We build driverless transport equipment and sell it through dealers, who also service it. Their customers have workshops joined by yards and ramps, and want a driverless tow tractor for the trailers they already own.

1. Tow a 2,000 kg trailer without brakes at 2 m/s or more on the level, and up and down a 7 degree ramp 15 m long, ten times an hour, in dry and wet weather.
2. Stop with that trailer on the way down, and park with it on the ramp without power.
3. Couple and uncouple unaided. The drawbar eye is to DIN 74054: hole 40 mm, 100 mm across, 30 mm thick, on a 44 mm shank. Its centre lies 270 ± 10 mm above the floor and up to 50 mm to either side. It rests on the tractor with up to 100 kg and swings 70 degrees each way.
4. Carry 200 kg on a flat deck.
5. Pass doorways 1,200 mm wide and 2,400 mm high, park in a bay 2,500 mm long, and turn within a swept radius of 2,800 mm.
6. Weigh no more than 1,250 kg, for the goods lifts.
7. Cross door sills 20 mm high, keep 50 mm clear of the floor, and survive striking a sill squarely with 8 kN in all.
8. Work an eight-hour shift, moving half the time. Recharge unaided at the existing 48 V docks, which touch two flat contacts on the right side, 48 mm apart and centred 255 mm above the floor.
9. Meet ISO 3691-4: detect people all round, and stop on contact.
10. With no power, two people must be able to free the trailer and push the tractor aside.
11. Dealers have hand tools and a hoist. Battery and drive must come out as whole units.
12. We expect to sell 150 a year.

## Design

**What 2 t on a 7 degree ramp asks**

I budget 1,100 kg for the tractor, so the train weighs 3,100 kg.

- Climbing: 3,100 × 9.81 × (sin 7° + 0.01) = 4.0 kN at the tyres.
- Rough yard, at 2% rolling resistance: 0.6 kN.
- The ramp is a short load. At 5 kW the train climbs at about 1.2 m/s, so 15 m takes 13 s.
- Only the tractor brakes. Holding the train takes 3.7 kN, and all four of its tyres together carry 10.7 kN. Below a friction of 0.35 a tractor of this mass can't stop it.

Grip therefore decides the layout before power does.

**Which wheels pull, which steer, what holds the eye**

| Choice | Option | Sized at the brief's limits | Result |
|---|---|---|---|
| Drive | Front wheels | Half the weight, less 1.1 kN that slope and drawbar take off, leaves 4.3 kN: friction 0.93 | Slips |
| | Two rear motors | 380 N m each on the ramp; two reducers, two inverters | More to service |
| | One motor, rear differential | About 7.1 kN on the axle: friction 0.56 | Chosen |
| Steering | Axle turning about its middle | 4 kN on one wheel × 417 mm = 1,670 N m | Too much for a small drive |
| | Wheels on kingpins | 4 kN × 92 mm = 370 N m | Chosen |
| Hitch | Pin held from above only | 5.5 kN × 45 mm: 171 N/mm² | No support under the eye |
| | Pin held above and below | 5.5 kN × 90 mm / 4: 86 N/mm² | Chosen |

The battery lies between the axles on a 1,090 mm wheelbase. About 175 kg of steel ballast stands within 360 mm of the driven axle. Control electronics go in a louvred tower over the front wheels, out of the rain.

**The rear axle**

Tyres are 380 mm. Gear pairs of 19:80 and 15:80 give 22.5:1. At 94% efficiency the motor's 16 N m rated and 50 N m peak become 338 and 1,055 N m. The ramp needs 4.0 kN × 0.19 m = 760 N m: above rated, below peak. The peak is worth 5.5 kN of pull, which sets the hitch load.

Each half shaft takes half the peak. Where it carries torque it is thinnest in its 24 mm necks, which see 194 N/mm² in torsion, so their corners have a 2 mm radius. Side loads on the wheel bend the outer neck as well; that is to be tested. The layshaft's 6305 bearings carry an estimated 9.3 kN at peak against a static rating of 11.6 kN.

A spring-applied 60 N m brake on the input shaft gives 1,350 N m at the axle, or 7.1 kN at the tyres; grip gives out first. Four hydraulic drums on two circuits do the stopping.

Two leaf packs of 110 N/mm each allow 25 mm either way. A full deck uses 2,000 / 220 = 9 mm.

**A front beam that rocks and steers**

The welded box beam rocks 3 degrees each way on a 25 mm pin, so one front wheel can stand 44 mm above the other. A servo on an 80:1 reducer swings an arm 30 degrees each way; two tie rods turn the wheels about 45 degrees inside and 35 outside.

The arm has 169 N m rated and 505 peak. One wheel hitting a sill at 4 kN asks about 455 N m with the wheels straight. Turning on the spot at full lock, with brakes on and a friction of 0.7, asks about 450. Both fit, with little reserve; turning on the spot with a full deck is to be tested. At full lock the same strike on the inner wheel asks 370 × 141 / 63 = 830 N m and pushes the steering back, so sills must be crossed with the wheels near straight.

**Finding and holding the eye**

The jaw is 65 mm high with flared lips. A vee at 38 degrees centres an eye lying up to 59 mm off line, and lets it slide home up to a friction of tan 38° = 0.78. A self-locking 800 N actuator lifts the pin 100 mm. A spring presses it down, so a missed hole loads only the spring. Sensors confirm the eye, pin up and pin down. A knob lifts the pin by hand.

**Seeing people, and touching them gently**

Three scanners look out 150 mm above the floor: one at each front corner and one at the tail. Below them a sprung hoop with a contact edge gives 84 mm at no more than about 200 N. A safety stop applies the drums but keeps the steering powered until the tractor stands, because a braked front wheel pulls on its kingpin with a 92 mm lever.

**Pieces at 150 a year**

This volume doesn't carry stamping dies or injection moulds for covers 1.8 m long.

| Pieces | Material | Process | What it asks of the shape |
|---|---|---|---|
| Frame members, beam plates, hangers | S355, 8–12 mm | Lasered, some folded, welded | Flat outlines; pin bores finished after welding |
| Rear plate, ballast | S235, 20–25 mm | Plasma cut, drilled | Simple outlines |
| Posts, header, rails | S235 tube | Sawn, drilled | Straight lengths, rivet nuts |
| Gear case halves | A356 | Sand cast, milled | One pattern for both; 2° draft |
| Gears, gear shafts | 16MnCr5 | Turned, hobbed, case hardened, ground | Run-out beside the teeth |
| Half shafts, pins | 42CrMo4 | Turned, induction hardened, ground | Stepped rounds |
| Knuckles | S355 | Milled from bar | Through bore |
| Jaws, eye guide, bumper | S235 | Lasered, folded; rod bent | Constant thickness |
| Bushes | Phosphor bronze | Turned | One size in eight places |
| Covers | ASA, 3 mm | Vacuum formed, trimmed | 3° draft, large radii |
| Door, tower cap | DC01, 1.5 mm | Door punched; cap lasered and rolled | Louvres in rows; one bend of 22 mm radius |
| Deck sheet | 5052-H32, 5 mm | Lasered | Flat |

Bought: motor, differential, brakes, leaf springs, dampers, wheels, steering gearmotor, actuator, scanners, lidar, controllers and a 51.2 V, 280 Ah battery.

**Wires across moving axles**

Three motor cables drop through the shelf, hang in a slack bend, pass under the axle tube and rise to the motor. The front brake hoses come down over the kingpins, so steering only twists them. Looms crossing the battery unplug at the bulkhead.

**Building and dealer repair**

Weld and coat the chassis and fit most of the ballast. Build the drive axle as a unit, lift it in, pin it at spring eyes and shackles, then add the corner ballast. Bolt the steered axle under the nose. Wheels, hitch, bumper, electrics and covers follow. For the battery, take out four hood screws, unplug the hood's lamps and stop buttons, lift off hood and deck sheet, unplug the looms, take off its cables and four screws, and hoist it out. For the drive axle, side covers and corner ballast come off first, because they cover the shackle bolts; then its dampers, hoses and cables are undone.

**Against the brief**

1. Towing: level speed met, 2.5 m/s. Dry ramp: torque met; grip to be tested. Wet ramp: missed. At a friction of 0.4 I estimate about 1,000 kg. The tyres must change to a tread and compound that hold 0.62 in a wet-ramp test, a tenth over the 0.56 that the climb asks. Rain on the electrics: not shown; the units' protection ratings must be fixed and proved in a spray test.
2. Stopping: just over 1 m/s² at a friction of 0.7, to be tested. Missed in the wet: at 0.4, (4.3 − 3.7) / 3.1 leaves only 0.2 m/s². The new tyres must prove a safe stop there too: at 0.62, (6.6 − 3.7) / 3.1 gives 0.9 m/s². Unpowered parking nose down needs an estimated 0.63, so it is to be tested in the dry and missed in the wet. Spring-applied brakes must hold the front wheels as well, which asks 3.7 / 10.7 = 0.35; they too need a hand release. Their actuator, and its way to the steered wheels, are still to be worked out.
3. Coupling: met by geometry with the deck empty, 59 mm sideways. Swing: at 70 degrees the vee's end stays 24 mm from the shank's middle, against half a shank of 22: met as drawn, and the welded jaw is to be tried with an eye. A full deck lowers the jaw by about 10 mm if its load is centred, and the highest eye then only just fits under its roof, but its 44 mm shank stands 7 mm too high. With the load over the rear axle the jaw sinks 9 × 1,555 / 1,090 = 13 mm, and the shank stands 10 mm too high: missed. The upper jaw must be set higher, then tested with a full deck. Lower jaw under 100 kg: 23 N/mm².
4. Deck: met for a load that spans its width, about 83 N/mm² in the sheet, which yields at 130 or more; a compact load is to be tested.
5. Size: met. About 1,050 mm wide, 1,070 at full lock; 2,136 high; 2,211 long; swept radius at most 2.5 m.
6. Mass: 1,100 kg by estimate, to be weighed.
7. Sills: met, with 44 mm of rock. Floor clearance on the level: met, 60 mm under the gear case and 71 under the bumper when it is pushed fully in. At the foot of the ramp: met, 53 mm under the bumper. Its hoop's underside lies level with the side covers' lower edges for that, 115 mm up; 20 mm lower, only 33 would remain. The bumper stays 13 mm below the scanners' view, and the hoop swings past their heads with 17 mm to spare. Pushed fully in at the foot of the ramp it leaves 19 mm: missed, though the tractor is then already stopping. The arms need pivots from which the hoop sinks less; their place is still to be worked out. The 8 kN blow, with the wheels straight, gives 34 N/mm² in the beam's plates; the whole load path is to be tested.
8. Shift: (4 h × 0.6 kN × 2 m/s + 80 × 15 m × 4.0 kN) / 0.8 = 7.7 kWh for driving, and about 1.5 for the electronics; 80% of the battery is 11.5. To be tested. Dock contacts: met, two bars 48 mm apart, centred 255 mm up on the right. Whether the docks' voltage and current suit a 51.2 V LiFePO4 battery must be asked of the buyer.
9. ISO 3691-4: all-round detection missed. A wedge along each flank has only sonar and lidar, so routes must keep side clearance. Each flank needs a safety scanner that covers its wedge. Contact stopping is to be tested at the front, and missed at tail and flanks, which have no contact edge. They must get one, and the width it adds must still pass the doorways. At the tail it must let the drawbar swing 70 degrees, and on the right it must leave the dock's contacts free. Both are still to be worked out, as is a place from which each flank's scanner sees past the covers. Once its 84 mm are used up, the hoop's ends, which reach 300 mm past its arms, still bend at 600 N or less. In front of the arms it gives no more, because they then stand against the front plate. If the brakes take 0.2 s to bite, the ramp meanwhile speeds the train up from 0.2 to 0.2 + 0.2 × 3.7 / 3.1 = 0.44 m/s. At the wet ramp's 0.9 m/s² it then rolls another 0.44² / (2 × 0.9) = 0.11 m, more than the hoop gives, so the scanners have to stop the train before it can touch anyone: their fields are set longer than its stopping distance, which is to be measured on the wet ramp.
10. No power: knobs release pin and parking brake. Rolling takes about 220 N plus gear drag; to be tested.
11. Service: met; the battery lifts out and the drive axle comes out downward, each whole.
12. Volume: processes suit 150 a year; not costed.

The model that follows doesn't have these yet: the new tyres, the front wheels' spring-applied brakes, the flanks' scanners, the contact edges at tail and flanks, the higher upper jaw, and the bumper's new pivots. We can't release the tractor before it has them all.

design.py (build123d, millimetres) builds the pieces and their assembly, and ends with product, the parts list, where each made piece names the folder of its shop programs. Its other words: bodies: what moves as one, the first standing still; joins: how the copies of a body hold; joints: a tree, each at 0 in the pose drawn; stops: copies that meet at the end of a range; loops: pins that close a linkage; couples: gears, screws, belts and cables; rolls: how it runs on the floor; springs: their two ends; cables: drawn only; order: each copy with the way it comes from, and how far; show: about six seconds of the product at work; along: threaded on before the wire is fixed; carries: the load of its use; yearly: how many are made in a year; spec: the ratings, loads, sizes and flows of such a product; drives: what moves each axis; tools: tool points with their payload; fills: oil, gas, sand, potting or vacuum in a vessel, not drawn. Part 1 of 5:

FILE: design.py
"""Autonomous tow tractor. x to its right, y forward, z up; the origin is on the floor under the rear axle."""
import math
from functools import cache

from build123d import *


# ---------------------------------------------------------------- main sizes
WHEELBASE = 1090
REAR_TYRE, FRONT_TYRE = (380, 110), (350, 100)  # diameter, width
REAR_Z, FRONT_Z = REAR_TYRE[0] / 2, FRONT_TYRE[0] / 2
REAR_HUB_X, FRONT_HUB_X = 470, 438  # the faces that the rims are bolted to
HALF_WIDTH, TAIL_Y, SILL_Z, DECK_Z = 500, -370, 115, 630
TOWER_Y, TOWER_Z = 870, 1410

# ---------------------------------------------------------------- covers
SKIN, DRAFT = 3, 3  # wall and draft of the vacuum-formed covers
SLOPE = math.tan(math.radians(DRAFT))
COVER_DEPTH = 138
COVER_RIM_X = HALF_WIDTH - COVER_DEPTH
SHOULDER_Z, SHOULDER_RISE = 468, 5.3  # height at the tail, degrees
CHEEK_FRONT = [(1395, 470), (1190, 785), (945, TOWER_Z)]  # y, z
TAIL_R, CROWN_R, SHOULDER_R, CHEEK_R, ROOT_R, KNEE_R = 130, 85, 25, 45, 15, 250
WHEEL_ARCHES = [(0, REAR_Z, 225), (WHEELBASE, FRONT_Z, 220)]  # y, z, radius
SILL_ARCH = [(255, SILL_Z), (550, 185), (845, SILL_Z)]
COVER_SCREWS = [(-210, 390), (310, 440), (780, 230), (1235, 470), (931, 1200)]  # y, z
SONAR_AT, CHARGER_AT = (495, 390), (550, 255)
ISOLATOR_AT, ISOLATOR_HOLE = (600, 400), 50  # on the left side
CHARGER_SIZE, CHARGER_SCREWS, CHARGER_STUDS = (230, 120), (206, 96), (110, 48)
CHARGER_WINDOW = (174, 84)  # behind the plate, for its studs and lugs
COVER_HOLE = 10  # round an M6 screw with a wide collar: 2 mm each way for the weldment's scatter and the skin's growth in the sun
PANEL_HOLE = 22.5  # for every button, lamp and socket with an M22 barrel
HOOD_HALF, HOOD_TAIL_Y, HOOD_FRONT_Y, HOOD_CORNER_R, HOOD_EDGE_R = 468, -342, 850, 105, 18
HOOD_RIM_Z, HOOD_RISE = 480, 5  # at the tail, degrees
MARKER_AT, PULLS_AT = (-110, 560), [(35, 592), (365, 596)]
TAIL_LAMPS_AT, RELEASE_AT = [(270, 400), (-270, 400)], (-290, 325)  # x, z on the rear plate
TAIL_STOP_AT = (230, 575)  # x, z on the hood
PULL_SIZE, PULL_SCREWS = (115, 30), 80
DECK_PLATE_Y, DECK_PLATE_SIZE, DECK_PLATE_SCREWS = 670, (170, 320), (140, 290)
RAILS_Y, HOOD_SCREW_X = (-200, 320), 280
DOOR_T, DOOR_HALF, DOOR_Y, DOOR_Z = 1.5, 360, 863.5, (600, 1339)
LOUVRE_Z, LOUVRES, LOUVRE_PITCH, LOUVRE = 790, 8, 41, (640, 14, 6)  # length, width, height
POST_X, POST_Y, POST, POST_WALL = 340, 925, (40, 60), 4
DOOR_SCREWS_Z, CAP_SCREW_Z = (680, 960, 1240), 1362
NAME_PLATE_T, NAME_PLATES = 1, {"rating": ((-290, 1290), (135, 50)), "code": ((235, 1300), (100, 75))}
CONSOLE_RIM_Y, CONSOLE_Z, NOSE_Y = 970, 562, 1450
CONSOLE_FACE = [(NOSE_Y, 1010), (1175, 1230), (1085, TOWER_Z)]  # y, z
CONSOLE_EDGE_R, CONSOLE_KNEE_R = 30, 90
CONSOLE_SCREWS = [(x, z) for x in (-270, 270) for z in (650, 900)]
NOSE_RIM_Y, NOSE_SILL_Z = 1320, 245  # the scanners look out under it
NOSE_SCREWS, HEAD_LAMP_AT = [(x, z) for x in (-290, 290) for z in (290, 400)], (220, 470)
MAST_HALF, MAST_INNER, MAST_FOOT_Z, MAST_LINTEL_Z, MAST_TOP_Z = 380, 300, 1419, 1865, 2010
MAST_SEAM_Y, MAST_FRONT_Y, MAST_TOE_Y, MAST_KNEE_Z = 920, 1048, 1095, 1780
MAST_CORNER_R, MAST_WINDOW_R, MAST_EDGE_R = 100, 25, 14
HEADER_Z, MAST_FOOT_SCREW_Z = 1950, 1500
MAST_SCREWS = [(-200, HEADER_Z), (200, HEADER_Z), (-POST_X, 1820), (POST_X, 1820)]
STRIP_AT, STRIP_SIZE, STRIP_SCREWS = (985, 1640), (50, 335), 260
CAMERA_Z, CAMERA_SIZE, CAMERA_SCREWS = 1907, (130, 32, 24), 80
LIDAR_Y, LIDAR_SCREWS_X, LIDAR_SHELF_Z = 960, 35, 2022
ANTENNA_AT, ANTENNA_SIZE = (-190, 1905), (120, 30, 10)  # x, z inside the mast's plastic lintel, lower than its steel header

# ---------------------------------------------------------------- placing
X, Y, Z = Vector(1, 0, 0), Vector(0, 1, 0), Vector(0, 0, 1)
SIDES = (1, -1)  # right, left
UP = (Align.CENTER, Align.CENTER, Align.MIN)
DOWN = (Align.CENTER, Align.CENTER, Align.MAX)
CLEAR = {3: 3.4, 4: 4.5, 5: 5.5, 6: 6.6, 8: 9, 10: 11, 12: 13.5, 16: 17.5}
PITCH = {3: 0.5, 4: 0.7, 5: 0.8, 6: 1, 8: 1.25, 10: 1.5, 12: 1.75, 16: 2}


def at(origin, z=Z, x=None):
    """A place: where a piece's origin lies, and where its z and x axes point."""
    z = Vector(z).normalized()
    return Plane(origin, x_dir=x if x is not None else Y if abs(z.X) > 0.9 else X, z_dir=z).location


def sin(degrees):
    return math.sin(math.radians(degrees))


def cos(degrees):
    return math.cos(math.radians(degrees))


def tan(degrees):
    return math.tan(math.radians(degrees))


def grid(across, along, centre=(0, 0)):
    """The corners of a rectangle; its two ends, if one side is 0."""
    return sorted({(centre[0] + i * across / 2, centre[1] + j * along / 2) for i in (-1, 1) for j in (-1, 1)})


def ring(diameter, count, start=0, centre=(0, 0)):
    return [(centre[0] + diameter / 2 * cos(start + 360 * k / count), centre[1] + diameter / 2 * sin(start + 360 * k / count)) for k in range(count)]


def shifted(points, by):
    """The corners of an anticlockwise outline with each side moved inward; by: one distance, or one for each side."""
    by = by if isinstance(by, (list, tuple)) else [by] * len(points)
    sides = []
    for (ax, ay), (bx, by_), distance in zip(points, points[1:] + points[:1], by):
        length = math.hypot(bx - ax, by_ - ay)
        nx, ny = (ay - by_) / length, (bx - ax) / length
        sides.append((nx, ny, nx * ax + ny * ay + distance))
    return [((c * e - b * f) / (a * e - b * d), (a * f - c * d) / (a * e - b * d)) for (a, b, c), (d, e, f) in zip(sides[-1:] + sides, sides)]


def outline(points, radii=0):
    """A face through these corners, rounded; radii: one for all, or one for each."""
    radii = radii if isinstance(radii, (list, tuple)) else [radii] * len(points)
    face = Face(Wire.make_polygon([(x, y, 0) for x, y in points]))
    for point, radius in zip(points, radii):
        if radius:
            face = face.fillet_2d(radius, [face.vertices().sort_by_distance((*point, 0))[0]])
    return face if face.normal_at().Z > 0 else -face


def bores(places, diameter, depth):
    """Tools that open holes of this depth under each place."""
    return [place * Solid.make_cylinder(diameter / 2, depth + 1, Plane((0, 0, -depth))) for place in places]


def lead_ins(diameter, places):
    """Tools that chamfer the mouth of a bore under each place by 0.5."""
    return [place * Solid.make_cone(diameter / 2 - 0.5, diameter / 2 + 1, 1.5, Plane((0, 0, -1))) for place in places]


def edge_near(part, point):
    return part.edges().sort_by_distance(point)[0]


def box_outline(x0, x1, y0, y1, radius=0):
    return outline([(x0, y0), (x1, y0), (x1, y1), (x0, y1)], radius)


def window(centre, size, radius=10):
    return outline([(centre[0] + i * size[0] / 2, centre[1] + j * size[1] / 2) for i, j in ((-1, -1), (1, -1), (1, 1), (-1, 1))], radius)


def disc(diameter):
    return Face(Wire.make_circle(diameter / 2))


def both_sides(right):
    """An outline from its right half, which rises."""
    return right + [(-x, y) for x, y in reversed(right)]


def spots(place, points, z=0):
    return [place * Pos(x, y, z) for x, y in points]


def behind(places, depth):
    """The same places on the far side of a wall, facing the other way."""
    return [place * Pos(0, 0, -depth) * Rot(180, 0, 0) for place in places]


def raised(places, height):
    return [place * Pos(0, 0, height) for place in places]


def across(y):
    """For an upright plate drawn in x and z, whose front face is at y."""
    return at((0, y, 0), -Y)


def along(side, x, thickness):
    """For an upright plate drawn in y and z, whose inner face is at x."""
    return at((x if side > 0 else -x - thickness, 0, 0), X)


# ---------------------------------------------------------------- kinds of piece
def plate(shape, thickness, holes=(), windows=()):
    """A flat plate on z = 0. holes: (centres, diameter) pairs."""
    with BuildPart() as part:
        with BuildSketch():
            add(shape)
            for cut in windows:
                add(cut, mode=Mode.SUBTRACT)
            for centres, diameter in holes:
                with Locations(centres):
                    Circle(diameter / 2, mode=Mode.SUBTRACT)
        extrude(amount=thickness)
    return part.part


def fold_section(path, thickness, radius):
    """A folded strip seen on edge: the metal lies left of the path, and radius is the bends' inner one."""
    path = [Vector(point) for point in path]
    ways = [(b - a).normalized() for a, b in zip(path, path[1:])]
    normals = [Z.cross(way) for way in ways]
    mitres = [(a + b) / (1 + a.dot(b)) for a, b in zip(normals[:1] + normals, normals + normals[-1:])]
    turns_left = [a.cross(b).Z > 0 for a, b in zip(ways, ways[1:])]
    near = [0, *[radius + thickness * left for left in turns_left], 0]
    far = [0, *[radius + thickness * (not left) for left in turns_left], 0]
    corners = path + [point + mitre * thickness for point, mitre in zip(path, mitres)][::-1]
    return outline([(corner.X, corner.Y) for corner in corners], near + far[::-1])


def folded(path, thickness, radius, width, holes=(), blank=None):
    """A strip folded along the path in x and y, centred on z. holes: (places, diameter); blank: a solid that trims it."""
    with BuildPart() as part:
        with BuildSketch():
            add(fold_section(path, thickness, radius))
        extrude(amount=width / 2, both=True)
        if blank:
            add(blank, mode=Mode.INTERSECT)
        for places, diameter in holes:
            add(bores(places, diameter, thickness + 0.5), mode=Mode.SUBTRACT)
    return part.part


def steps(start, *lengths):
    """(diameter, from, to) for each (diameter, end) along a turned piece."""
    ends = [start] + [end for _, end in lengths]
    return [(diameter, a, b) for (diameter, b), a in zip(lengths, ends)]


def contour(parts, edge=0.5, inside=False):
    """The (radius, z) corners of such steps, with a chamfer on each edge that faces an end of the piece."""
    sign, corners = -1 if inside else 1, []
    sizes = [sign * diameter for diameter, _, _ in parts]
    for k, (diameter, a, b) in enumerate(parts):
        r = diameter / 2
        first = min(edge, (sizes[k] - max(sizes[:k], default=-1e3)) / 2)
        last = min(edge, (sizes[k] - max(sizes[k + 1:], default=-1e3)) / 2)
        corners += [(r - sign * first, a), (r, a + first)] if first > 0 else [(r, a)]
        corners += [(r, b - last), (r - sign * last, b)] if last > 0 else [(r, b)]
    return [corner for corner, before in zip(corners, [None] + corners) if before is None or math.dist(corner, before) > 1e-6]


def revolved(corners, radii=0):
    with BuildPart() as part:
        with BuildSketch(Plane.XZ):
            add(outline(corners, radii))
        revolve(axis=Axis.Z)
    return part.part


def turned(outside, inside=None, edge=0.5):
    bore = contour(inside, edge, True) if inside else [(0, outside[0][1]), (0, outside[-1][2])]
    return revolved(contour(outside, edge) + bore[::-1])


def sleeve(outside, inside, start, end):
    return revolved([(inside / 2, start), (outside / 2, start), (outside / 2, end), (inside / 2, end)])


def box_tube(size, wall, start, end, holes=()):
    """Rectangular tube along z. holes: (places, diameter), each through one wall."""
    with BuildPart() as tube:
        with BuildSketch(Plane.XY.offset(start)):
            RectangleRounded(*size, 1.5 * wall)
            RectangleRounded(size[0] - 2 * wall, size[1] - 2 * wall, wall / 2, mode=Mode.SUBTRACT)
        extrude(amount=end - start)
        for places, diameter in holes:
            add(bores(places, diameter, wall + 1), mode=Mode.SUBTRACT)
    return tube.part


BACKLASH = 0.1


def teeth_face(module, teeth, shift=0, clear=0):
    """Involute teeth of 20 degrees, the first one on +x. clear opens them up into the mating inner spline."""
    pitch_r = module * teeth / 2
    base_r, tip_r, root_r = pitch_r * cos(20), pitch_r + module * (1 + shift) + clear, pitch_r - module * (1.25 - shift) + clear
    involute = lambda r: math.sqrt(max(r * r / base_r ** 2 - 1, 0)) - math.acos(min(base_r / r, 1))
    half = lambda r: (module * (math.pi / 2 + 2 * shift * tan(20)) - BACKLASH + clear) / (2 * pitch_r) + involute(pitch_r) - involute(r)
    point = lambda r, angle: Vector(r * math.cos(angle), r * math.sin(angle))
    start_r = max(base_r, root_r)
    levels, edges = (start_r, (start_r + tip_r) / 2, tip_r), []
    for k in range(teeth):
        middle, following = 2 * math.pi * k / teeth, 2 * math.pi * (k + 1) / teeth
        rise, fall = [[Edge.make_line(point(root_r, middle + way * half(start_r)), point(start_r, middle + way * half(start_r)))] if start_r > root_r else [] for way in (-1, 1)]
        flanks = [Edge.make_three_point_arc(*[point(r, middle + way * half(r)) for r in levels]) for way in (-1, 1)]
        edges += [*rise, flanks[0], Edge.make_three_point_arc(*[point(tip_r, middle + way * half(tip_r)) for way in (-1, 0, 1)]), flanks[1], *fall]
        edges.append(Edge.make_three_point_arc(*[point(root_r, angle) for angle in (middle + half(start_r), (middle + following) / 2, following - half(start_r))]))
    face = Face(Wire(edges))
    return face if face.normal_at().Z > 0 else -face


def tip_diameter(module, teeth, shift=0):
    return module * (teeth + 2 + 2 * shift)


@cache
def tooth_gaps(gear, start, end):
    """What the hob takes away."""
    gaps = Face(Wire.make_circle(tip_diameter(*gear) / 2 + 1), [teeth_face(*gear).outer_wire()])
    return Solid.extrude(Pos(0, 0, start) * gaps, Z * (end - start))


# ================================================================ covers
# Each formed cover is a body less the same body one wall smaller; the smaller one is its forming tool.
@cache
def side_body(inset=0):
    """The right side from tail to nose, with the tower's cheek. With an inset it runs on past the trimmed edges."""
    past = 10 * inset
    shoulder_end = SHOULDER_Z + (TOWER_Y - TAIL_Y) * tan(SHOULDER_RISE)
    corners = [(TAIL_Y, 0), (CHEEK_FRONT[0][0], 0), *CHEEK_FRONT, (TOWER_Y, TOWER_Z), (TOWER_Y, shoulder_end), (TAIL_Y, SHOULDER_Z)]
    face_x, by = HALF_WIDTH - inset, inset * tan(45 - DRAFT / 2)
    with BuildPart() as body:
        with BuildSketch(Plane.YZ.offset(face_x)):
            add(outline(shifted(corners, by), [0, 0, KNEE_R - by, KNEE_R + by, 0, 0, ROOT_R + by, 0]))
        extrude(amount=COVER_RIM_X - past - face_x)
        draft(body.faces().sort_by(Axis.X)[1:-1], Plane.YZ.offset(face_x), DRAFT)
        fillet([edge_near(body.part, (face_x, TAIL_Y, 250))], TAIL_R - inset)
        fillet([edge_near(body.part, (face_x, TOWER_Y + 35, TOWER_Z))], CROWN_R - inset)
        fillet([edge_near(body.part, (face_x, 300, SHOULDER_Z + 60))], SHOULDER_R - inset)
        fillet([edge_near(body.part, (face_x, CHEEK_FRONT[0][0], 250))], CHEEK_R - inset)
        split(bisect_by=Plane.XY.offset(SILL_Z - past))
    return body.part


def arch_sketch():
    """What the router takes out of a side cover: two wheel arches and the arch of the sill."""
    with BuildSketch() as sketch:
        for y, z, radius in WHEEL_ARCHES:
            with Locations((y, z)):
                Circle(radius)
                Rectangle(2 * radius, z, align=(Align.CENTER, Align.MAX))
        with BuildLine():
            ThreePointArc(*SILL_ARCH)
            Polyline(SILL_ARCH[2], (SILL_ARCH[2][0], 0), (SILL_ARCH[0][0], 0), SILL_ARCH[0])
        make_face()
    return sketch.sketch


def side_cover_holes(side):
    """y, z and diameter. Only the right side has the charging plate."""
    return [(*spot, COVER_HOLE) for spot in COVER_SCREWS + grid(*CHARGER_SCREWS, CHARGER_AT) * (side > 0)] + [(*SONAR_AT, PANEL_HOLE)]


def side_cover(side):
    with BuildPart() as cover:
        add(side_body())
        add(side_body(SKIN), mode=Mode.SUBTRACT)
        with BuildSketch(Plane.YZ.offset(HALF_WIDTH + 1)):
            add(arch_sketch())
            for y, z, diameter in side_cover_holes(side):
                with Locations((y, z)):
                    Circle(diameter / 2)
            if side < 0:
                with Locations(ISOLATOR_AT):
                    Circle(ISOLATOR_HOLE / 2)
            else:
                add(window(CHARGER_AT, CHARGER_WINDOW))
        extrude(amount=-4 * SKIN, mode=Mode.SUBTRACT)
        if side < 0:
            mirror(about=Plane.YZ, mode=Mode.REPLACE)
    return cover.part


def make_right_cover():
    return side_cover(1)


def make_left_cover():
    return side_cover(-1)


# The hood's own z = 0 is its rim, which follows the rising shoulder; its deck lies level on the tractor.
HOOD_PLACE = Pos(0, HOOD_TAIL_Y, HOOD_RIM_Z) * Rot(HOOD_RISE, 0, 0)


@cache
def hood_body(inset=0):
    past, sections = 10 * inset, []
    for z in (DECK_Z - inset, HOOD_RIM_Z - 50):
        by = inset / cos(DRAFT) - (DECK_Z - z) * SLOPE
        corners = shifted([(-HOOD_HALF, HOOD_TAIL_Y), (HOOD_HALF, HOOD_TAIL_Y), (HOOD_HALF, 1000), (-HOOD_HALF, 1000)], by)
        sections.append(Plane.XY.offset(z) * outline(corners, [HOOD_CORNER_R - by, HOOD_CORNER_R - by, 0, 0]))
    with BuildPart() as level:
        loft(sections, ruled=True)
        fillet([edge_near(level.part, (0, HOOD_TAIL_Y, DECK_Z))], HOOD_EDGE_R - inset)
    with BuildPart() as body:
        add(HOOD_PLACE.inverse() * level.part)
        split(bisect_by=Plane.XY.offset(-past / 2))
        split(bisect_by=Plane.XZ.offset(-(HOOD_FRONT_Y - HOOD_TAIL_Y) / cos(HOOD_RISE) - past))
    return body.part


def on_hood_side(side, y, z):
    return at((side * (HOOD_HALF + (DECK_Z - z) * SLOPE), y, z), (side, 0, SLOPE), Y)


MARKER_PLACES = [on_hood_side(side, *MARKER_AT) for side in SIDES]
TAIL_STOP_PLACES = [at((side * TAIL_STOP_AT[0], HOOD_TAIL_Y - (DECK_Z - TAIL_STOP_AT[1]) * SLOPE, TAIL_STOP_AT[1]), (0, -1, SLOPE)) for side in SIDES]
PULL_PLACES = [on_hood_side(side, *spot) for side in SIDES for spot in PULLS_AT]
PULL_SCREW_SPOTS = [place * Pos(spot) for place in PULL_PLACES for spot in grid(PULL_SCREWS, 0)]
HOOD_SCREW_PLACES = [Pos(side * HOOD_SCREW_X, y, DECK_Z) for side in SIDES for y in RAILS_Y]
DECK_SCREW_SPOTS = [Pos(x, y, DECK_Z) for x, y in grid(*DECK_PLATE_SCREWS, (0, DECK_PLATE_Y))]
HOOD_HOLES = [([HOOD_PLACE.inverse() * place for place in places], diameter) for places, diameter in (
    (MARKER_PLACES + TAIL_STOP_PLACES, PANEL_HOLE), (PULL_SCREW_SPOTS, CLEAR[4]), (HOOD_SCREW_PLACES, COVER_HOLE), (DECK_SCREW_SPOTS, CLEAR[5]))]


def formed_cover(body, holes):
    with BuildPart() as cover:
        add(body())
        add(body(SKIN), mode=Mode.SUBTRACT)
        add([tool for places, diameter in holes for tool in bores(places, diameter, SKIN + 2)], mode=Mode.SUBTRACT)
    return cover.part


def make_hood():
    return formed_cover(hood_body, HOOD_HOLES)


# The console's sides lean so that they follow the front edges of the cheeks.
CONSOLE_SIDE = Plane((COVER_RIM_X - 3, CHEEK_FRONT[2][0], TOWER_Z), z_dir=(1, SLOPE, 0.36 * SLOPE))


@cache
def console_body(inset=0):
    past = 10 * inset
    back = CONSOLE_RIM_Y - 60
    corners = [(back, 400), (NOSE_Y, 400), *CONSOLE_FACE, (back, TOWER_Z + (CONSOLE_FACE[2][0] - back) * SLOPE)]
    with BuildPart() as body:
        with BuildSketch(Plane.YZ):
            add(outline(shifted(corners, inset), [0, 0, CONSOLE_KNEE_R - inset, CONSOLE_KNEE_R + inset, CONSOLE_EDGE_R + 10 - inset, 0]))
        extrude(amount=HALF_WIDTH)
        split(bisect_by=CONSOLE_SIDE.offset(-inset), keep=Keep.BOTTOM)
        fillet([edge_near(body.part, (COVER_RIM_X, NOSE_Y + 20, 750))], CONSOLE_EDGE_R - inset)
        mirror(about=Plane.YZ)
        split(bisect_by=Plane.XY.offset(CONSOLE_Z - past))
        split(bisect_by=Plane.XZ.offset(past - CONSOLE_RIM_Y), keep=Keep.BOTTOM)
    return body.part


def on_desk(x, up=0):
    """A place on the console's sloping desk, measured from its middle."""
    low, high = Vector(0, *CONSOLE_FACE[0]), Vector(0, *CONSOLE_FACE[1])
    along = (high - low).normalized()
    return at((low + high) / 2 + along * up + X * x, along.cross(X), -X)


def on_console_side(y, z):
    normal, origin = CONSOLE_SIDE.z_dir, CONSOLE_SIDE.origin
    return Plane((origin.X - ((y - origin.Y) * normal.Y + (z - origin.Z) * normal.Z) / normal.X, y, z), x_dir=normal.cross(Z), z_dir=normal).location


SCREEN_PLACE, VESA = on_desk(0), 75  # VESA 75
STOP_PLACES = [on_desk(side * 255, -95) for side in SIDES]
KEY_PLACE, RESET_PLACE = on_desk(-255, 30), on_desk(255, 30)
SOCKET_PLACE = on_console_side(1255, 810)
SPEAKER_PLACE = at((0, NOSE_Y, 780), Y)
CONSOLE_SCREW_PLACES = [at((x, NOSE_Y, z), Y) for x, z in CONSOLE_SCREWS]
SCREEN_SCREW_SPOTS = [SCREEN_PLACE * Pos(spot) for spot in grid(VESA, VESA)]
CONSOLE_HOLES = [([*STOP_PLACES, KEY_PLACE, RESET_PLACE, SOCKET_PLACE, SPEAKER_PLACE, SCREEN_PLACE], PANEL_HOLE), (SCREEN_SCREW_SPOTS, CLEAR[4]), (CONSOLE_SCREW_PLACES, COVER_HOLE)]


def make_console():
    return formed_cover(console_body, CONSOLE_HOLES)


@cache
def nose_body(inset=0):
    past, sections = 10 * inset, []
    half, top = COVER_RIM_X - 3, CONSOLE_Z - 2
    for y in (NOSE_Y - inset, NOSE_RIM_Y - past):
        by = inset / cos(DRAFT) + (y - NOSE_RIM_Y) * SLOPE
        sections.append(Plane.XZ.offset(-y) * outline(shifted([(-half, 0), (half, 0), (half, top), (-half, top)], by), [0, 0, 22 - by, 22 - by]))
    with BuildPart() as body:
        loft(sections, ruled=True)
        fillet([edge_near(body.part, (0, NOSE_Y, top))], 12 - inset)
        split(bisect_by=Plane.XY.offset(NOSE_SILL_Z - past))
    return body.part


HEAD_LAMP_PLACES = [at((side * HEAD_LAMP_AT[0], NOSE_Y, HEAD_LAMP_AT[1]), Y) for side in SIDES]
NOSE_SCREW_PLACES = [at((x, NOSE_Y, z), Y) for x, z in NOSE_SCREWS]
NOSE_HOLES = [(HEAD_LAMP_PLACES, PANEL_HOLE), (NOSE_SCREW_PLACES, COVER_HOLE)]


def make_nose():
    return formed_cover(nose_body, NOSE_HOLES)


def mast_section(y, by):
    """The portal across y, with each edge moved inward."""
    foot = MAST_FOOT_Z - 100
    corners = [(-MAST_HALF, foot), (-MAST_INNER, foot), (-MAST_INNER, MAST_LINTEL_Z), (MAST_INNER, MAST_LINTEL_Z), (MAST_INNER, foot), (MAST_HALF, foot), (MAST_HALF, MAST_TOP_Z), (-MAST_HALF, MAST_TOP_Z)]
    return Plane.XZ.offset(-y) * outline(shifted(corners, by), [0, 0, MAST_WINDOW_R + by, MAST_WINDOW_R + by, 0, 0, MAST_CORNER_R - by, MAST_CORNER_R - by])


POST_BACK_Y, POST_FRONT_Y = POST_Y - POST[1] / 2, POST_Y + POST[1] / 2
MAST_BACK_Y = POST_BACK_Y - SKIN


@cache
def mast_back_body(inset=0):
    past, face_y = 10 * inset, MAST_BACK_Y + inset
    with BuildPart() as body:
        loft([mast_section(y, inset / cos(DRAFT) + (MAST_SEAM_Y - y) * SLOPE) for y in (face_y, MAST_SEAM_Y - 0.5 + past)], ruled=True)
        fillet([edge_near(body.part, (0, face_y, z)) for z in (MAST_TOP_Z, MAST_LINTEL_Z)], MAST_EDGE_R - inset)
        split(bisect_by=Plane.XY.offset(MAST_FOOT_Z - past))
    return body.part


@cache
def mast_front_body(inset=0):
    past, face_y = 10 * inset, MAST_FRONT_Y - inset
    low = MAST_FOOT_Z - 200
    toe = MAST_FRONT_Y + (MAST_TOE_Y - MAST_FRONT_Y) * (MAST_KNEE_Z - low) / (MAST_KNEE_Z - MAST_FOOT_Z)
    side_view = [(800, low), (toe, low), (MAST_FRONT_Y, MAST_KNEE_Z), (MAST_FRONT_Y, MAST_TOP_Z + 50), (800, MAST_TOP_Z + 50)]
    with BuildPart() as body:
        loft([mast_section(y, inset / cos(DRAFT) + (y - MAST_SEAM_Y) * SLOPE) for y in (MAST_SEAM_Y - past, toe)], ruled=True)
        with BuildSketch(Plane.YZ):
            add(outline(shifted(side_view, inset), [0, 0, 300 + inset, 0, 0]))
        extrude(amount=HALF_WIDTH, both=True, mode=Mode.INTERSECT)
        fillet([edge_near(body.part, (0, face_y, z)) for z in (MAST_TOP_Z, MAST_LINTEL_Z)], MAST_EDGE_R - inset)
        split(bisect_by=Plane.XY.offset(MAST_FOOT_Z - past))
    return body.part


STRIP_PLACES = [at((side * (MAST_HALF - (STRIP_AT[0] - MAST_SEAM_Y) * SLOPE), *STRIP_AT), (side, SLOPE, 0), Z) for side in SIDES]
CAMERA_PLACES = [at((0, MAST_BACK_Y, CAMERA_Z), -Y), at((0, MAST_FRONT_Y, CAMERA_Z), Y)]
STRIP_SCREW_SPOTS = [place * Pos(spot) for place in STRIP_PLACES for spot in grid(STRIP_SCREWS, 0)]
CAMERA_SCREW_SPOTS = [place * Pos(spot) for place in CAMERA_PLACES for spot in grid(CAMERA_SCREWS, 0)]
MAST_BACK_SCREW_PLACES = [at((x, MAST_BACK_Y, z), -Y) for x, z in MAST_SCREWS + [(side * POST_X, MAST_FOOT_SCREW_Z) for side in SIDES]]
MAST_FRONT_SCREW_PLACES = [at((x, MAST_FRONT_Y, z), Y) for x, z in MAST_SCREWS]
LIDAR_SCREW_SPOTS = [at((side * LIDAR_SCREWS_X, MAST_BACK_Y, HEADER_Z), -Y) for side in SIDES]
MAST_BACK_HOLES = [(MAST_BACK_SCREW_PLACES + LIDAR_SCREW_SPOTS, COVER_HOLE), (CAMERA_SCREW_SPOTS[:2], CLEAR[4]), (CAMERA_PLACES[:1], 12)]
LIDAR_CABLE_Y = LIDAR_Y + 18
LIDAR_CABLE_PLACE = at((0, LIDAR_CABLE_Y, MAST_TOP_Z - (LIDAR_CABLE_Y - MAST_SEAM_Y) * SLOPE), (0, SLOPE, 1))
MAST_FRONT_HOLES = [(MAST_FRONT_SCREW_PLACES, COVER_HOLE), (CAMERA_SCREW_SPOTS[2:] + STRIP_SCREW_SPOTS, CLEAR[4]), ([CAMERA_PLACES[1], *STRIP_PLACES, LIDAR_CABLE_PLACE], 12)]


def make_mast_back():
    return formed_cover(mast_back_body, MAST_BACK_HOLES)


def make_mast_front():
    return formed_cover(mast_front_body, MAST_FRONT_HOLES)


# ================================================================ chassis
PLATE_T, MEMBER_X, BELLY_Z, RAIL, RAIL_WALL = 10, 335, 125, (40, 40), 4
DECK_SHEET_T, RIVET_NUT = 5, (9, 14)  # the nut: hole, length
FRAME_TOP_Z = DECK_Z - SKIN - DECK_SHEET_T
MEMBER_OUT_X, RAIL_HALF, RAIL_Z = MEMBER_X + PLATE_T, MEMBER_X + 2 * PLATE_T, FRAME_TOP_Z - RAIL[1] / 2
REAR_PLATE_Y, REAR_PLATE_T, REAR_PLATE_TOP = -355, 20, 474  # its inner face
CROSS_Y, BULKHEAD_Y, FRONT_PLATE_Y = 350, 840, 1357  # their front faces
FLOOR_T, SHELF_T, SHELF_Z, NOSE_DECK_Z = 12, 8, 440, 440
# The ballast is traction weight, and all of it stands round the driven axle: on the rear plate, behind the cross member, and in the tail's corners.
BALLAST_T, BALLAST_Z, BALLAST_HALF, BALLAST_PLATES, BALLAST_BOLTS = 25, (BELLY_Z, 425), 170, 3, grid(260, 0, (0, 400))
CORNER_BALLAST_Y, CORNER_PLATES, CORNER_BOLTS = (-335, -215), 4, [(-310, 155), (-275, 400)]
CROSS_TOOLING = grid(600, 0, (0, 300))  # two holes by which it is screwed down while its edges are broken
BATTERY_Y, BATTERY_SIZE, BATTERY_FEET = 590, (600, 420, 320), (630, 340)
BATTERY_Z = BELLY_Z + FLOOR_T
SPRING_X, SPRING_WIDTH, EYE_Y, EYE_Z, SHACKLE_AT = 250, 50, 280, 195, (-300, 275)
TRAVEL, DAMPER_AT, TUBE_D, BUMP_X, BUMP_STOP = 25, (185, 90), 75, 312, (30, 30)
CUSHION, CUSHION_SPIGOT, CUSHION_BORE = (32, 12), (17, 3.5), 12  # the rubbers on the dampers' studs: diameter, height as tightened
MOTOR_WINDOW_AT, MOTOR_WINDOW = (-175, 272), 140  # the motor's bolts are drawn through it, and its end backs into it off the shaft
BUMP_Z = REAR_Z + TUBE_D / 2 + TRAVEL + BUMP_STOP[1]
HITCH_BOLTS = grid(160, 148, (0, 272))
# The scanners hang head down and scan 150 above the floor, under the 200 of ISO 3691-4's lying test piece.
SCANNER_Z, SCANNER_PLATE, SCANNER_SCREWS = 175, (148, 116), (128, 80)
FRONT_SCANNER_AT, SCANNER_LEAD_X, REAR_SCANNER_AT = (330, 1417), 300, (-245, SCANNER_Z)  # at each front corner, one sees 120 degrees round from straight ahead
HITCH_CABLES_AT, LOOM_HOLE, CABLE_HOLE, TAIL_HOLE = [(x, 454) for x in (-60, 0, 60)], 24, 17, 20
HOSE_AT, FRONT_HOSE_AT = (0, 350), (318, 485)
BEAM_TOP_Z, PIVOT_Z, ROCK, WEB_X = 257, 145, 3, 165
ROCK_STOP_Z = PIVOT_Z + (BEAM_TOP_Z - PIVOT_Z) / cos(ROCK) + (WEB_X + PLATE_T) * tan(ROCK)
HANGER_GAP, HANGER_BOLTS = 142, grid(240, 50, (0, 147))  # across, and from the axle's line
BUMPER_X, BUMPER_PIVOT_Z, BUMPER_SPRING_Z = 190, 385, 292
EDGE_CABLE_AT, DECK_LOOM_AT, MEMBER_WINDOW_AT, MEMBER_WINDOW = (-60, 170), (100, 1300), (600, 520), (140, 44)
LOOM_PLUG_AT, LOOM_PLUG, LOOM_PLUG_SCREWS = (208, 552), (110, 28), 134
BRACKET_T, BRACKET_WIDTH, BRACKET_SCREW = 6, 40, 30
PANEL_Z, PANEL_MOUNTS, PANEL_BAR_HALF = 1000, (520, 560), POST_X + 5
POST_ENTRY_Z, POST_EXIT_Z = 1340, 1700
# Units on the shelf: centre, size, and the pitch of their screws
INVERTER = ((0, 195), (232, 165, 85), (212, 140))
HEAT_PLATE_SIZE, HEAT_PLATE_SCREWS = (300, 200, 12), (274, 170)
CONTACTOR = ((268, 85), (60, 55, 85), (84, 0))
FUSE = ((268, 245), (60, 55, 40), (84, 0))
BRAKE_UNIT = ((-268, 175), (70, 220, 80), (94, 150))
ISOLATOR = (ISOLATOR_AT, (60, 55, 70), (84, 0))  # on the left side member
MOTOR_CABLES_X, SHELF_HOLES_Y = (108, 132, 156), 62


def feet(unit):
    return grid(*unit[2], unit[0])


def make_side_member():
    top, notch = RAIL_Z - RAIL[1] / 2, REAR_Z + TUBE_D / 2 + TRAVEL + 12
    front = BULKHEAD_Y - PLATE_T
    corners = [(REAR_PLATE_Y, BELLY_Z), (-50, BELLY_Z), (-50, notch), (50, notch), (50, BELLY_Z), (front, BELLY_Z), (front, top), (-320, top), (-320, 465), (REAR_PLATE_Y, 465)]
    pins = [(EYE_Y, EYE_Z), (-EYE_Y, EYE_Z), SHACKLE_AT]
    holes = [(pins, 44), ([MOTOR_WINDOW_AT], MOTOR_WINDOW), ([HOSE_AT, FRONT_HOSE_AT], LOOM_HOLE), (feet(ISOLATOR), 6), (CORNER_BOLTS, 12)]
    return plate(outline(corners, [0, 10, 40, 40, 10, 0, 0, 20, 10, 0]), PLATE_T, holes, [window(MEMBER_WINDOW_AT, MEMBER_WINDOW)])


def make_rear_plate():
    holes = [(HITCH_BOLTS, 16), (BALLAST_BOLTS, 12), (grid(*SCANNER_SCREWS, REAR_SCANNER_AT), 6), ([*HITCH_CABLES_AT, REAR_SCANNER_AT], TAIL_HOLE), ([*TAIL_LAMPS_AT, RELEASE_AT], 22)]
    return plate(box_outline(-DOOR_HALF, DOOR_HALF, SILL_Z, REAR_PLATE_TOP, 5), REAR_PLATE_T, holes)


def make_cross_member():
    return plate(box_outline(-MEMBER_X, MEMBER_X, BELLY_Z, SHELF_Z + 20), PLATE_T, [(BALLAST_BOLTS, 12), (CROSS_TOOLING, CLEAR[6])])


def make_bulkhead():
    centres = [(side * LOOM_PLUG_AT[0], LOOM_PLUG_AT[1]) for side in SIDES]
    screws, windows = [spot for centre in centres for spot in grid(LOOM_PLUG_SCREWS, 0, centre)], [window(centre, [size + 2 for size in LOOM_PLUG], 5) for centre in centres]
    return plate(box_outline(-RAIL_HALF, RAIL_HALF, BELLY_Z, FRAME_TOP_Z, 4), PLATE_T, [(screws, 5)], windows)


def make_battery_floor():
    shape = box_outline(-MEMBER_X, MEMBER_X, CROSS_Y, BULKHEAD_Y - PLATE_T)
    return plate(shape, FLOOR_T, [(grid(*BATTERY_FEET, (0, BATTERY_Y)), 12)])


def make_shelf():
    dampers = [(side * DAMPER_AT[0], DAMPER_AT[1]) for side in SIDES]
    holes = [(grid(*HEAT_PLATE_SCREWS, INVERTER[0]), 8), ([spot for unit in (CONTACTOR, FUSE, BRAKE_UNIT) for spot in feet(unit)], 6), (dampers, CUSHION_SPIGOT[0]),
             ([(x, SHELF_HOLES_Y) for x in MOTOR_CABLES_X], CABLE_HOLE)]
    return plate(box_outline(-MEMBER_X, MEMBER_X, 30, CROSS_Y - PLATE_T), SHELF_T, holes)


def make_nose_deck():
    edge = POST_X + POST[0] / 2
    shape = outline(both_sides([(edge, BULKHEAD_Y), (edge, 1270), (330, 1310), (330, FRONT_PLATE_Y)]))
    bolts = [(x, WHEELBASE + way * y) for x, y in HANGER_BOLTS for way in SIDES]
    return plate(shape, PLATE_T, [(bolts, CLEAR[10]), ([(side * DECK_LOOM_AT[0], DECK_LOOM_AT[1]) for side in SIDES], LOOM_HOLE)], [window((0, WHEELBASE), (170, 130), 30)])


def make_nose_web():
    shape = box_outline(BULKHEAD_Y, FRONT_PLATE_Y - PLATE_T, ROCK_STOP_Z, NOSE_DECK_Z - PLATE_T)
    return plate(shape, PLATE_T, [([(WHEELBASE + way * 150, 348) for way in SIDES], 80)])


def make_front_plate():
    holes = [(NOSE_SCREWS, 6), (grid(2 * BUMPER_X, 0, (0, BUMPER_SPRING_Z)), 12), ([*grid(2 * SCANNER_LEAD_X, 0, (0, SCANNER_Z)), EDGE_CABLE_AT], LOOM_HOLE)]
    return plate(box_outline(-330, 330, BELLY_Z, NOSE_DECK_Z - PLATE_T), PLATE_T, holes)


def make_scanner_bracket():
    """The scanner's face lies on y = 0; the leg runs back along +y to the front plate."""
    on_face = lambda points: [at((x, 0, z), -Y) for x, z in points]
    edge, leg = SCANNER_PLATE[0] / 2, -SCANNER_PLATE[0] / 2 - 20
    holes = [(on_face(grid(*SCANNER_SCREWS)), 6), (on_face([(SCANNER_LEAD_X - FRONT_SCANNER_AT[0], 0)]), TAIL_HOLE)]
    return folded([(leg, FRONT_SCANNER_AT[1] - FRONT_PLATE_Y), (leg, 0), (edge, 0)], BRACKET_T, 6, SCANNER_SCREWS[1] + 20, holes)


def make_deck_sheet():
    """It carries what is put on the deck, and lifts off with the hood's four screws out."""
    half, tail = HOOD_HALF - 28, HOOD_TAIL_Y + 32
    holes = [([(side * HOOD_SCREW_X, y) for side in SIDES for y in RAILS_Y], CLEAR[6]), (grid(*DECK_PLATE_SCREWS, (0, DECK_PLATE_Y)), 14)]
    return plate(outline([(-half, tail), (half, tail), (half, BULKHEAD_Y), (-half, BULKHEAD_Y)], [80, 80, 10, 10]), DECK_SHEET_T, holes)


def make_deck_rail():
    holes = [at((0, RAIL[1] / 2, side * HOOD_SCREW_X), Y) for side in SIDES]
    return box_tube(RAIL, RAIL_WALL, -RAIL_HALF, RAIL_HALF, [(holes, RIVET_NUT[0])])


POST_TOP_Z, HEADER = HEADER_Z - POST[0] / 2, (POST[1], POST[0])


def make_post():
    """Both posts are alike, so the loom's entry is drilled from both sides."""
    back = [at((0, -POST[1] / 2, z), -Y) for z in (*DOOR_SCREWS_Z, CAP_SCREW_Z, MAST_FOOT_SCREW_Z, MAST_SCREWS[2][1])]
    loom = [at((side * POST[0] / 2, 0, POST_ENTRY_Z), X * side) for side in SIDES] + [at((0, POST[1] / 2, POST_EXIT_Z), Y)]
    return box_tube(POST, POST_WALL, NOSE_DECK_Z, POST_TOP_Z, [(back + [at((0, POST[1] / 2, MAST_SCREWS[2][1]), Y)], RIVET_NUT[0]), (loom, LOOM_HOLE)])


def make_header():
    end = POST_X + POST[0] / 2
    holes = [at((way * HEADER[0] / 2, 0, x), X * way) for way in SIDES for x, _ in MAST_SCREWS[:2]] + [at((-HEADER[0] / 2, 0, side * LIDAR_SCREWS_X), -X) for side in SIDES]
    with BuildPart() as header:
        add(box_tube(HEADER, POST_WALL, -end, end, [(holes, RIVET_NUT[0])]))
        for side in SIDES:  # mitred to clear the mast's corners
            split(bisect_by=Plane((0, -HEADER[1] / 2, side * end), z_dir=(0, -1, -side)))
    return header.part


def make_panel_bar():
    """Its depth keeps the panel far enough from the door for the plugs."""
    holes = [at((RAIL[0] / 2, 0, x), X) for x, _ in grid(PANEL_MOUNTS[0], 0)]
    return box_tube(RAIL, RAIL_WALL, -PANEL_BAR_HALF, PANEL_BAR_HALF, [(holes, RIVET_NUT[0])])


def angle_bracket(reach, flange, screw):
    """The flange's face lies on y = 0 with its tapped hole at the origin; the leg runs back along +y."""
    return folded([(-screw, reach), (-screw, 0), (flange - screw, 0)], BRACKET_T, 6, BRACKET_WIDTH, [([at((0, 0, 0), -Y)], 6)])


def make_cover_bracket():
    return angle_bracket(HALF_WIDTH - SKIN - MEMBER_OUT_X, BRACKET_SCREW + 14, BRACKET_SCREW)


def make_console_bracket():
    screw = POST_X - POST[0] / 2 - CONSOLE_SCREWS[-1][0]
    return angle_bracket(NOSE_Y - SKIN - POST_BACK_Y - 12, screw + 14, screw)


def bracket_place(point, outward, flange_way):
    return at(point, Vector(outward).cross(flange_way), flange_way)


COVER_BRACKET_PLACES = [bracket_place((side * (HALF_WIDTH - SKIN), y, z), X * side, way) for side in SIDES for (y, z), way in zip(COVER_SCREWS, (-Y, Y, Y, Z, -Y))]
CHARGER_BRACKET_PLACES = [bracket_place((HALF_WIDTH - SKIN, y, z), X, Y if y < CHARGER_AT[0] else -Y) for y, z in grid(*CHARGER_SCREWS, CHARGER_AT)]
SCANNER_BRACKET_PLACES = [bracket_place((side * FRONT_SCANNER_AT[0], FRONT_SCANNER_AT[1], SCANNER_Z), Y, X * side) for side in SIDES]
CONSOLE_BRACKET_PLACES = [bracket_place((x, NOSE_Y - SKIN, z), Y, -X if x > 0 else X) for x, z in CONSOLE_SCREWS]
LUG_T, LINK_T, PIN_HOLE, SHACKLE_BUSH = 8, 6, 12.5, (25, 45)  # the bush: outside, length of its outer sleeve
LUG_REACH = CROSS_Y - PLATE_T - EYE_Y


def make_spring_lug():
    """A pair holds a leaf spring's eye, or an arm of the bumper."""
    return plate(outline([(-24, -24), (LUG_REACH, -45), (LUG_REACH, 60), (-24, 24)], [20, 0, 0, 20]), LUG_T, [([(0, 0)], PIN_HOLE)])


def make_shackle_block():
    with BuildPart() as block:
        with Locations((REAR_PLATE_Y - SHACKLE_AT[0], 0, 0)):
            Box(SHACKLE_AT[0] - REAR_PLATE_Y + 20, 40, SHACKLE_BUSH[1], align=(Align.MIN, Align.CENTER, Align.CENTER))
        Hole(SHACKLE_BUSH[0] / 2)
    return block.part


def make_bump_bracket():
    return plate(box_outline(-20, MEMBER_X - BUMP_X, -30, 30), PLATE_T, [([(0, 0)], 8)])


def make_corner_ballast():
    return plate(box_outline(*CORNER_BALLAST_Y, *BALLAST_Z, 15), BALLAST_T, [(CORNER_BOLTS, CLEAR[12])])


def make_rear_ballast():
    return plate(box_outline(-BALLAST_HALF, BALLAST_HALF, *BALLAST_Z, 20), BALLAST_T, [(BALLAST_BOLTS, CLEAR[12])])


def make_heat_plate():
    return plate(window((0, 0), HEAT_PLATE_SIZE[:2], 8), HEAT_PLATE_SIZE[2], [(grid(*HEAT_PLATE_SCREWS), CLEAR[8]), (grid(*INVERTER[2]), 6)])


# ================================================================ tower
LOUVRE_SPOTS = [(0, LOUVRE_Z + k * LOUVRE_PITCH) for k in range(LOUVRES)]
DOOR_SCREWS = [(side * POST_X, z) for side in SIDES for z in DOOR_SCREWS_Z]
CAP_SCREWS = [(side * POST_X, CAP_SCREW_Z) for side in SIDES]
CAP_LAP = 30  # the cap lies over the console's rim and sheds the rain onto its slope
CAP_Z, CAP_END_Y, CAP_R, CAP_PLAY = (DOOR_Z[1] + 3, TOWER_Z + 8), CONSOLE_RIM_Y + CAP_LAP, 22, 2  # the play: round each post
DOOR_PLACE = across(DOOR_Y + DOOR_T)


def louvre_hood(top):
    """All that lies under a louvre's surface, if the sheet's surface is at this height."""
    length, width, height = LOUVRE
    with BuildPart() as hood:
        with BuildSketch(Plane.YZ):
            Polygon((-width / 2, top), (width / 2, top), (-width / 2, top + height), align=None)
        extrude(amount=length / 2, both=True)
        for side in SIDES:
            split(bisect_by=Plane((side * length / 2, 0, top), z_dir=(-side, 0, -1)))
    return hood.part


def make_tower_door():
    with BuildPart() as door:
        add(plate(box_outline(-DOOR_HALF, DOOR_HALF, *DOOR_Z), DOOR_T, [(DOOR_SCREWS, CLEAR[6])]))
        with Locations(LOUVRE_SPOTS):
            add(louvre_hood(DOOR_T))
            add(louvre_hood(0), mode=Mode.SUBTRACT)
    return door.part


def make_tower_cap():
    """Drawn in y and z; its top is notched round the posts."""
    foot, top = CAP_Z
    with BuildPart() as cap:
        add(folded([(CAP_END_Y, top), (DOOR_Y, top), (DOOR_Y, foot)], DOOR_T, CAP_R, 2 * DOOR_HALF, [([at((DOOR_Y, z, x), -X) for x, z in CAP_SCREWS], CLEAR[6])]))
        with Locations([(POST_BACK_Y - CAP_PLAY, top, side * POST_X) for side in SIDES]):
            Box(CAP_END_Y - DOOR_Y, 10, POST[0] + 2 * CAP_PLAY, align=(Align.MIN, Align.CENTER, Align.CENTER), mode=Mode.SUBTRACT)
    return cap.part


def make_rating_plate():
    return plate(window((0, 0), NAME_PLATES["rating"][1], 3), NAME_PLATE_T)


def make_code_plate():
    return plate(window((0, 0), NAME_PLATES["code"][1], 3), NAME_PLATE_T)


DECK_PLATE_T = 5


def make_deck_plate():
    return plate(window((0, 0), DECK_PLATE_SIZE, 25), DECK_PLATE_T, [(grid(*DECK_PLATE_SCREWS), CLEAR[5])])


PENDANT_AT, PENDANT_TILT, PENDANT_HEAD = (150, 1210), 18, (84, 104, 56)
PENDANT_PLACE = at((PENDANT_AT[0], DOOR_Y, PENDANT_AT[1]), -Y) * Rot(0, 0, PENDANT_TILT)
HOLDER_T, GRIP_D, GRIP_OUT = 3, 42, 32

def make_pendant_holder():
    """A fork under the pendant's head, drawn with the door on y = 0."""
    with BuildPart() as holder:
        add(folded([(-30, 0), (0, 0), (0, PENDANT_HEAD[2])], HOLDER_T, 3, 76))
        with BuildSketch(Plane.YZ):
            with Locations((GRIP_OUT + 20, 0)):
                SlotCenterToCenter(40, GRIP_D + 4)
        extrude(amount=5, both=True, mode=Mode.SUBTRACT)
    return holder.part


HOLDER_PLACE = PENDANT_PLACE * at((0, -PENDANT_HEAD[1] / 2, 0), X, Y)
LIDAR_BRACKET_T, LIDAR_BASE_H, LIDAR_D, LIDAR_BOLTS = 4, 34, 103, ring(80, 4, 45)
LIDAR_PLACE = Pos(0, LIDAR_Y, LIDAR_SHELF_Z)
LIDAR_BASE_STEPS, LIDAR_BASE_BORE = steps(0, (108, LIDAR_BASE_H)), steps(0, (60, LIDAR_BASE_H))


def make_lidar_bracket():
    back = MAST_BACK_Y - LIDAR_BRACKET_T
    on_top = lambda points: [at((LIDAR_Y + y, LIDAR_SHELF_Z, x), Y) for x, y in points]
    holes = [([at((back, HEADER_Z, side * LIDAR_SCREWS_X), -X) for side in SIDES] + on_top(LIDAR_BOLTS), CLEAR[6]), (on_top([(0, LIDAR_CABLE_Y - LIDAR_Y)]), CABLE_HOLE)]
    return folded([(LIDAR_Y + 58, LIDAR_SHELF_Z), (back, LIDAR_SHELF_Z), (back, HEADER_Z - 16)], LIDAR_BRACKET_T, 5, 110, holes)


def make_lidar_base():
    with BuildPart() as base:
        add(turned(LIDAR_BASE_STEPS, LIDAR_BASE_BORE, 1))
        with Locations(LIDAR_BOLTS):
            Hole(CLEAR[6] / 2)
    return base.part


# Units on the control panel: centre, size, and the pitch of their screws
PANEL_T, PANEL_MOUNT = 4, (20, 20)
PANEL_PLACE = at((0, POST_FRONT_Y + RAIL[0] + PANEL_MOUNT[1], PANEL_Z), -Y)
COMPUTER = ((-150, 155), (240, 170, 80), (260, 130))
SAFETY_UNIT = ((65, 180), (110, 100, 75), (130, 0))
ROUTER = ((220, 180), (120, 90, 35), (140, 0))
STEERING_DRIVE = ((-195, -45), (150, 90, 50), (170, 0))
INERTIAL_UNIT = ((240, 55), (50, 50, 25), (70, 0))
CONVERTERS = [((x, -185), (150, 95, 40), (170, 0)) for x in (-195, 5)]
TERMINALS = ((205, -75), (140, 45, 45), (160, 0))
FAN_AT, FAN_SIZE, FAN_SCREWS = (215, -195), 80, (71.5, 71.5)
BOARD_AT, BOARD_SIZE, BOARD_SCREWS, BOARD_T, BOARD_LIFT = (10, -20), (150, 100), (140, 90), 1.6, 10
BOARD_PLUGS = {name: (14 * (k - 4), y) for y, names in (
    (-38, "left sonar, left marker, left tail, eye sensor, pin down, pin up, right tail, right marker, right sonar"),
    (38, "left strip, CAN, left head, right head, speaker, relays, supply, fan, right strip")) for k, name in enumerate(names.split(", "))}
PANEL_UNITS = [COMPUTER, SAFETY_UNIT, ROUTER, STEERING_DRIVE, INERTIAL_UNIT, *CONVERTERS, TERMINALS]
PANEL_LOOM_AT, PANEL_LOOM_HOLE, FAN_GUARD_T = [(150, 60), (-70, -110)], 44, 1


def grille(centre):
    """Slots over the fan that no finger passes."""
    return [window((centre[0], centre[1] + 10 * k), (length, 6), 2.5) for k, length in enumerate((26, 54, 66, 70, 66, 54, 26), -3)]


def make_control_panel():
    holes = [(grid(*PANEL_MOUNTS), CLEAR[6]), ([spot for unit in PANEL_UNITS for spot in feet(unit)] + grid(*FAN_SCREWS, FAN_AT), 4),
             (grid(*BOARD_SCREWS, BOARD_AT), 3), (PANEL_LOOM_AT, PANEL_LOOM_HOLE)]
    return plate(window((0, 0), (610, 600), 8), PANEL_T, holes, grille(FAN_AT))


def make_vehicle_board():
    return plate(window((0, 0), BOARD_SIZE, 3), BOARD_T, [(grid(*BOARD_SCREWS), 3.2)])


BUMPER_D, BUMPER_R, BUMPER_Y, BUMPER_END_X, BUMPER_SWING = 20, 45, 1500, 490, 17
# The hoop's underside is level with the sills, for the foot of the ramp; its ends stop beside the scanners' heads
BUMPER_Z, BUMPER_FRONT_Y, BUMPER_START_X = SILL_Z + BUMPER_D / 2, BUMPER_Y + 2 * BUMPER_R, BUMPER_END_X - 65
BUMPER_PIVOT_Y, BUMPER_SPRING, BUMPER_SPRING_LENGTH = FRONT_PLATE_Y + LUG_REACH, (28, 3), 62  # the spring: outside, wire
BUMPER_ARM_TOOLING = [(-25, 28), (4, -35)]  # holes by which the arm is screwed down while its edges are broken


def make_bumper_hoop():
    turn_x = BUMPER_END_X - BUMPER_R
    with BuildPart() as hoop:
        with BuildLine() as path:
            Line((BUMPER_START_X, BUMPER_Y), (turn_x, BUMPER_Y))
            RadiusArc((turn_x, BUMPER_Y), (BUMPER_END_X, BUMPER_Y + BUMPER_R), -BUMPER_R)
            RadiusArc((BUMPER_END_X, BUMPER_Y + BUMPER_R), (turn_x, BUMPER_FRONT_Y), -BUMPER_R)
            Line((turn_x, BUMPER_FRONT_Y), (0, BUMPER_FRONT_Y))
        with BuildSketch(Plane((BUMPER_START_X, BUMPER_Y, 0), z_dir=X)):
            Circle(BUMPER_D / 2)
        sweep(path=path.wire())
        mirror(about=Plane.YZ)
        with Locations(at((EDGE_CABLE_AT[0], BUMPER_FRONT_Y, 0), Y)):
            Cylinder(CLEAR[6] / 2, 2 * BUMPER_D, mode=Mode.SUBTRACT)
    return hoop.part


def make_bumper_arm():
    """Drawn in y and z from its pivot. At rest its heel lies on the front plate, at full swing its knee; the tongue holds the spring.
    The foot runs forward below the scanners' view, and is welded to the back of the hoop's front rod."""
    seat_y, seat_z = BUMPER_SPRING_LENGTH - LUG_REACH, BUMPER_SPRING_Z - BUMPER_PIVOT_Z
    rod_y, rod_z, knee_z = BUMPER_FRONT_Y - BUMPER_PIVOT_Y, BUMPER_Z - BUMPER_PIVOT_Z, -255
    knee_y = (-knee_z * sin(BUMPER_SWING) - LUG_REACH) / cos(BUMPER_SWING)
    heel = [(-10, 43), (-LUG_REACH, 43), (-LUG_REACH, 27), (-20, 0)]
    tongue = [(seat_y - back, seat_z + up) for back, up in ((0, 25), (0, 9), (10, 9), (10, -9), (0, -9), (0, -25))]
    foot = [(knee_y, knee_z), (45, rod_z - 12), (rod_y - 5, rod_z - 12), (rod_y - 5, rod_z + 12), (75, rod_z + 12), (26, -150), (26, -20)]
    radii = [10, 2, 2, 10] + [0, 0, 2, 2, 0, 0] + [0, 15, 0, 0, 15, 30, 30]
    return plate(outline(heel + tongue + foot, radii), PLATE_T, [([(0, 0)], PIN_HOLE), ([(rod_y, rod_z)], BUMPER_D + 0.4), (BUMPER_ARM_TOOLING, CLEAR[6])])


def make_bumper_spring():
    return sleeve(BUMPER_SPRING[0], BUMPER_SPRING[0] - 2 * BUMPER_SPRING[1], 0, BUMPER_SPRING_LENGTH)


# ================================================================ drive axle
# Its pieces are drawn with z along the axle, from the middle of the tractor, and x toward the motor.
INPUT_PINION, FIRST_WHEEL = (1.5, 19, 0), (1.5, 80, 0)  # module, teeth, shift
FINAL_PINION, FINAL_WHEEL = (2.5, 15, 0.3), (2.5, 80, -0.3)
SPLINE = (1, 27, 0)
LAY_U = FINAL_WHEEL[0] * (FINAL_WHEEL[1] + FINAL_PINION[1]) / 2
INPUT_U = LAY_U + FIRST_WHEEL[0] * (FIRST_WHEEL[1] + INPUT_PINION[1]) / 2
MOTOR_RISE, REAR_CLOCK = 25, -19  # degrees: the line to the motor, and the rear wheels as they stand
AXLE = [at((0, 0, REAR_Z), X * side, (0, -cos(MOTOR_RISE), sin(MOTOR_RISE))) for side in SIDES]
LAY_PLACES, INPUT_PLACES = [[place * Pos(u, 0, 0) for place in AXLE] for u in (LAY_U, INPUT_U)]
SHAFT_PLACES = [place * Rot(0, 0, REAR_CLOCK) for place in AXLE]
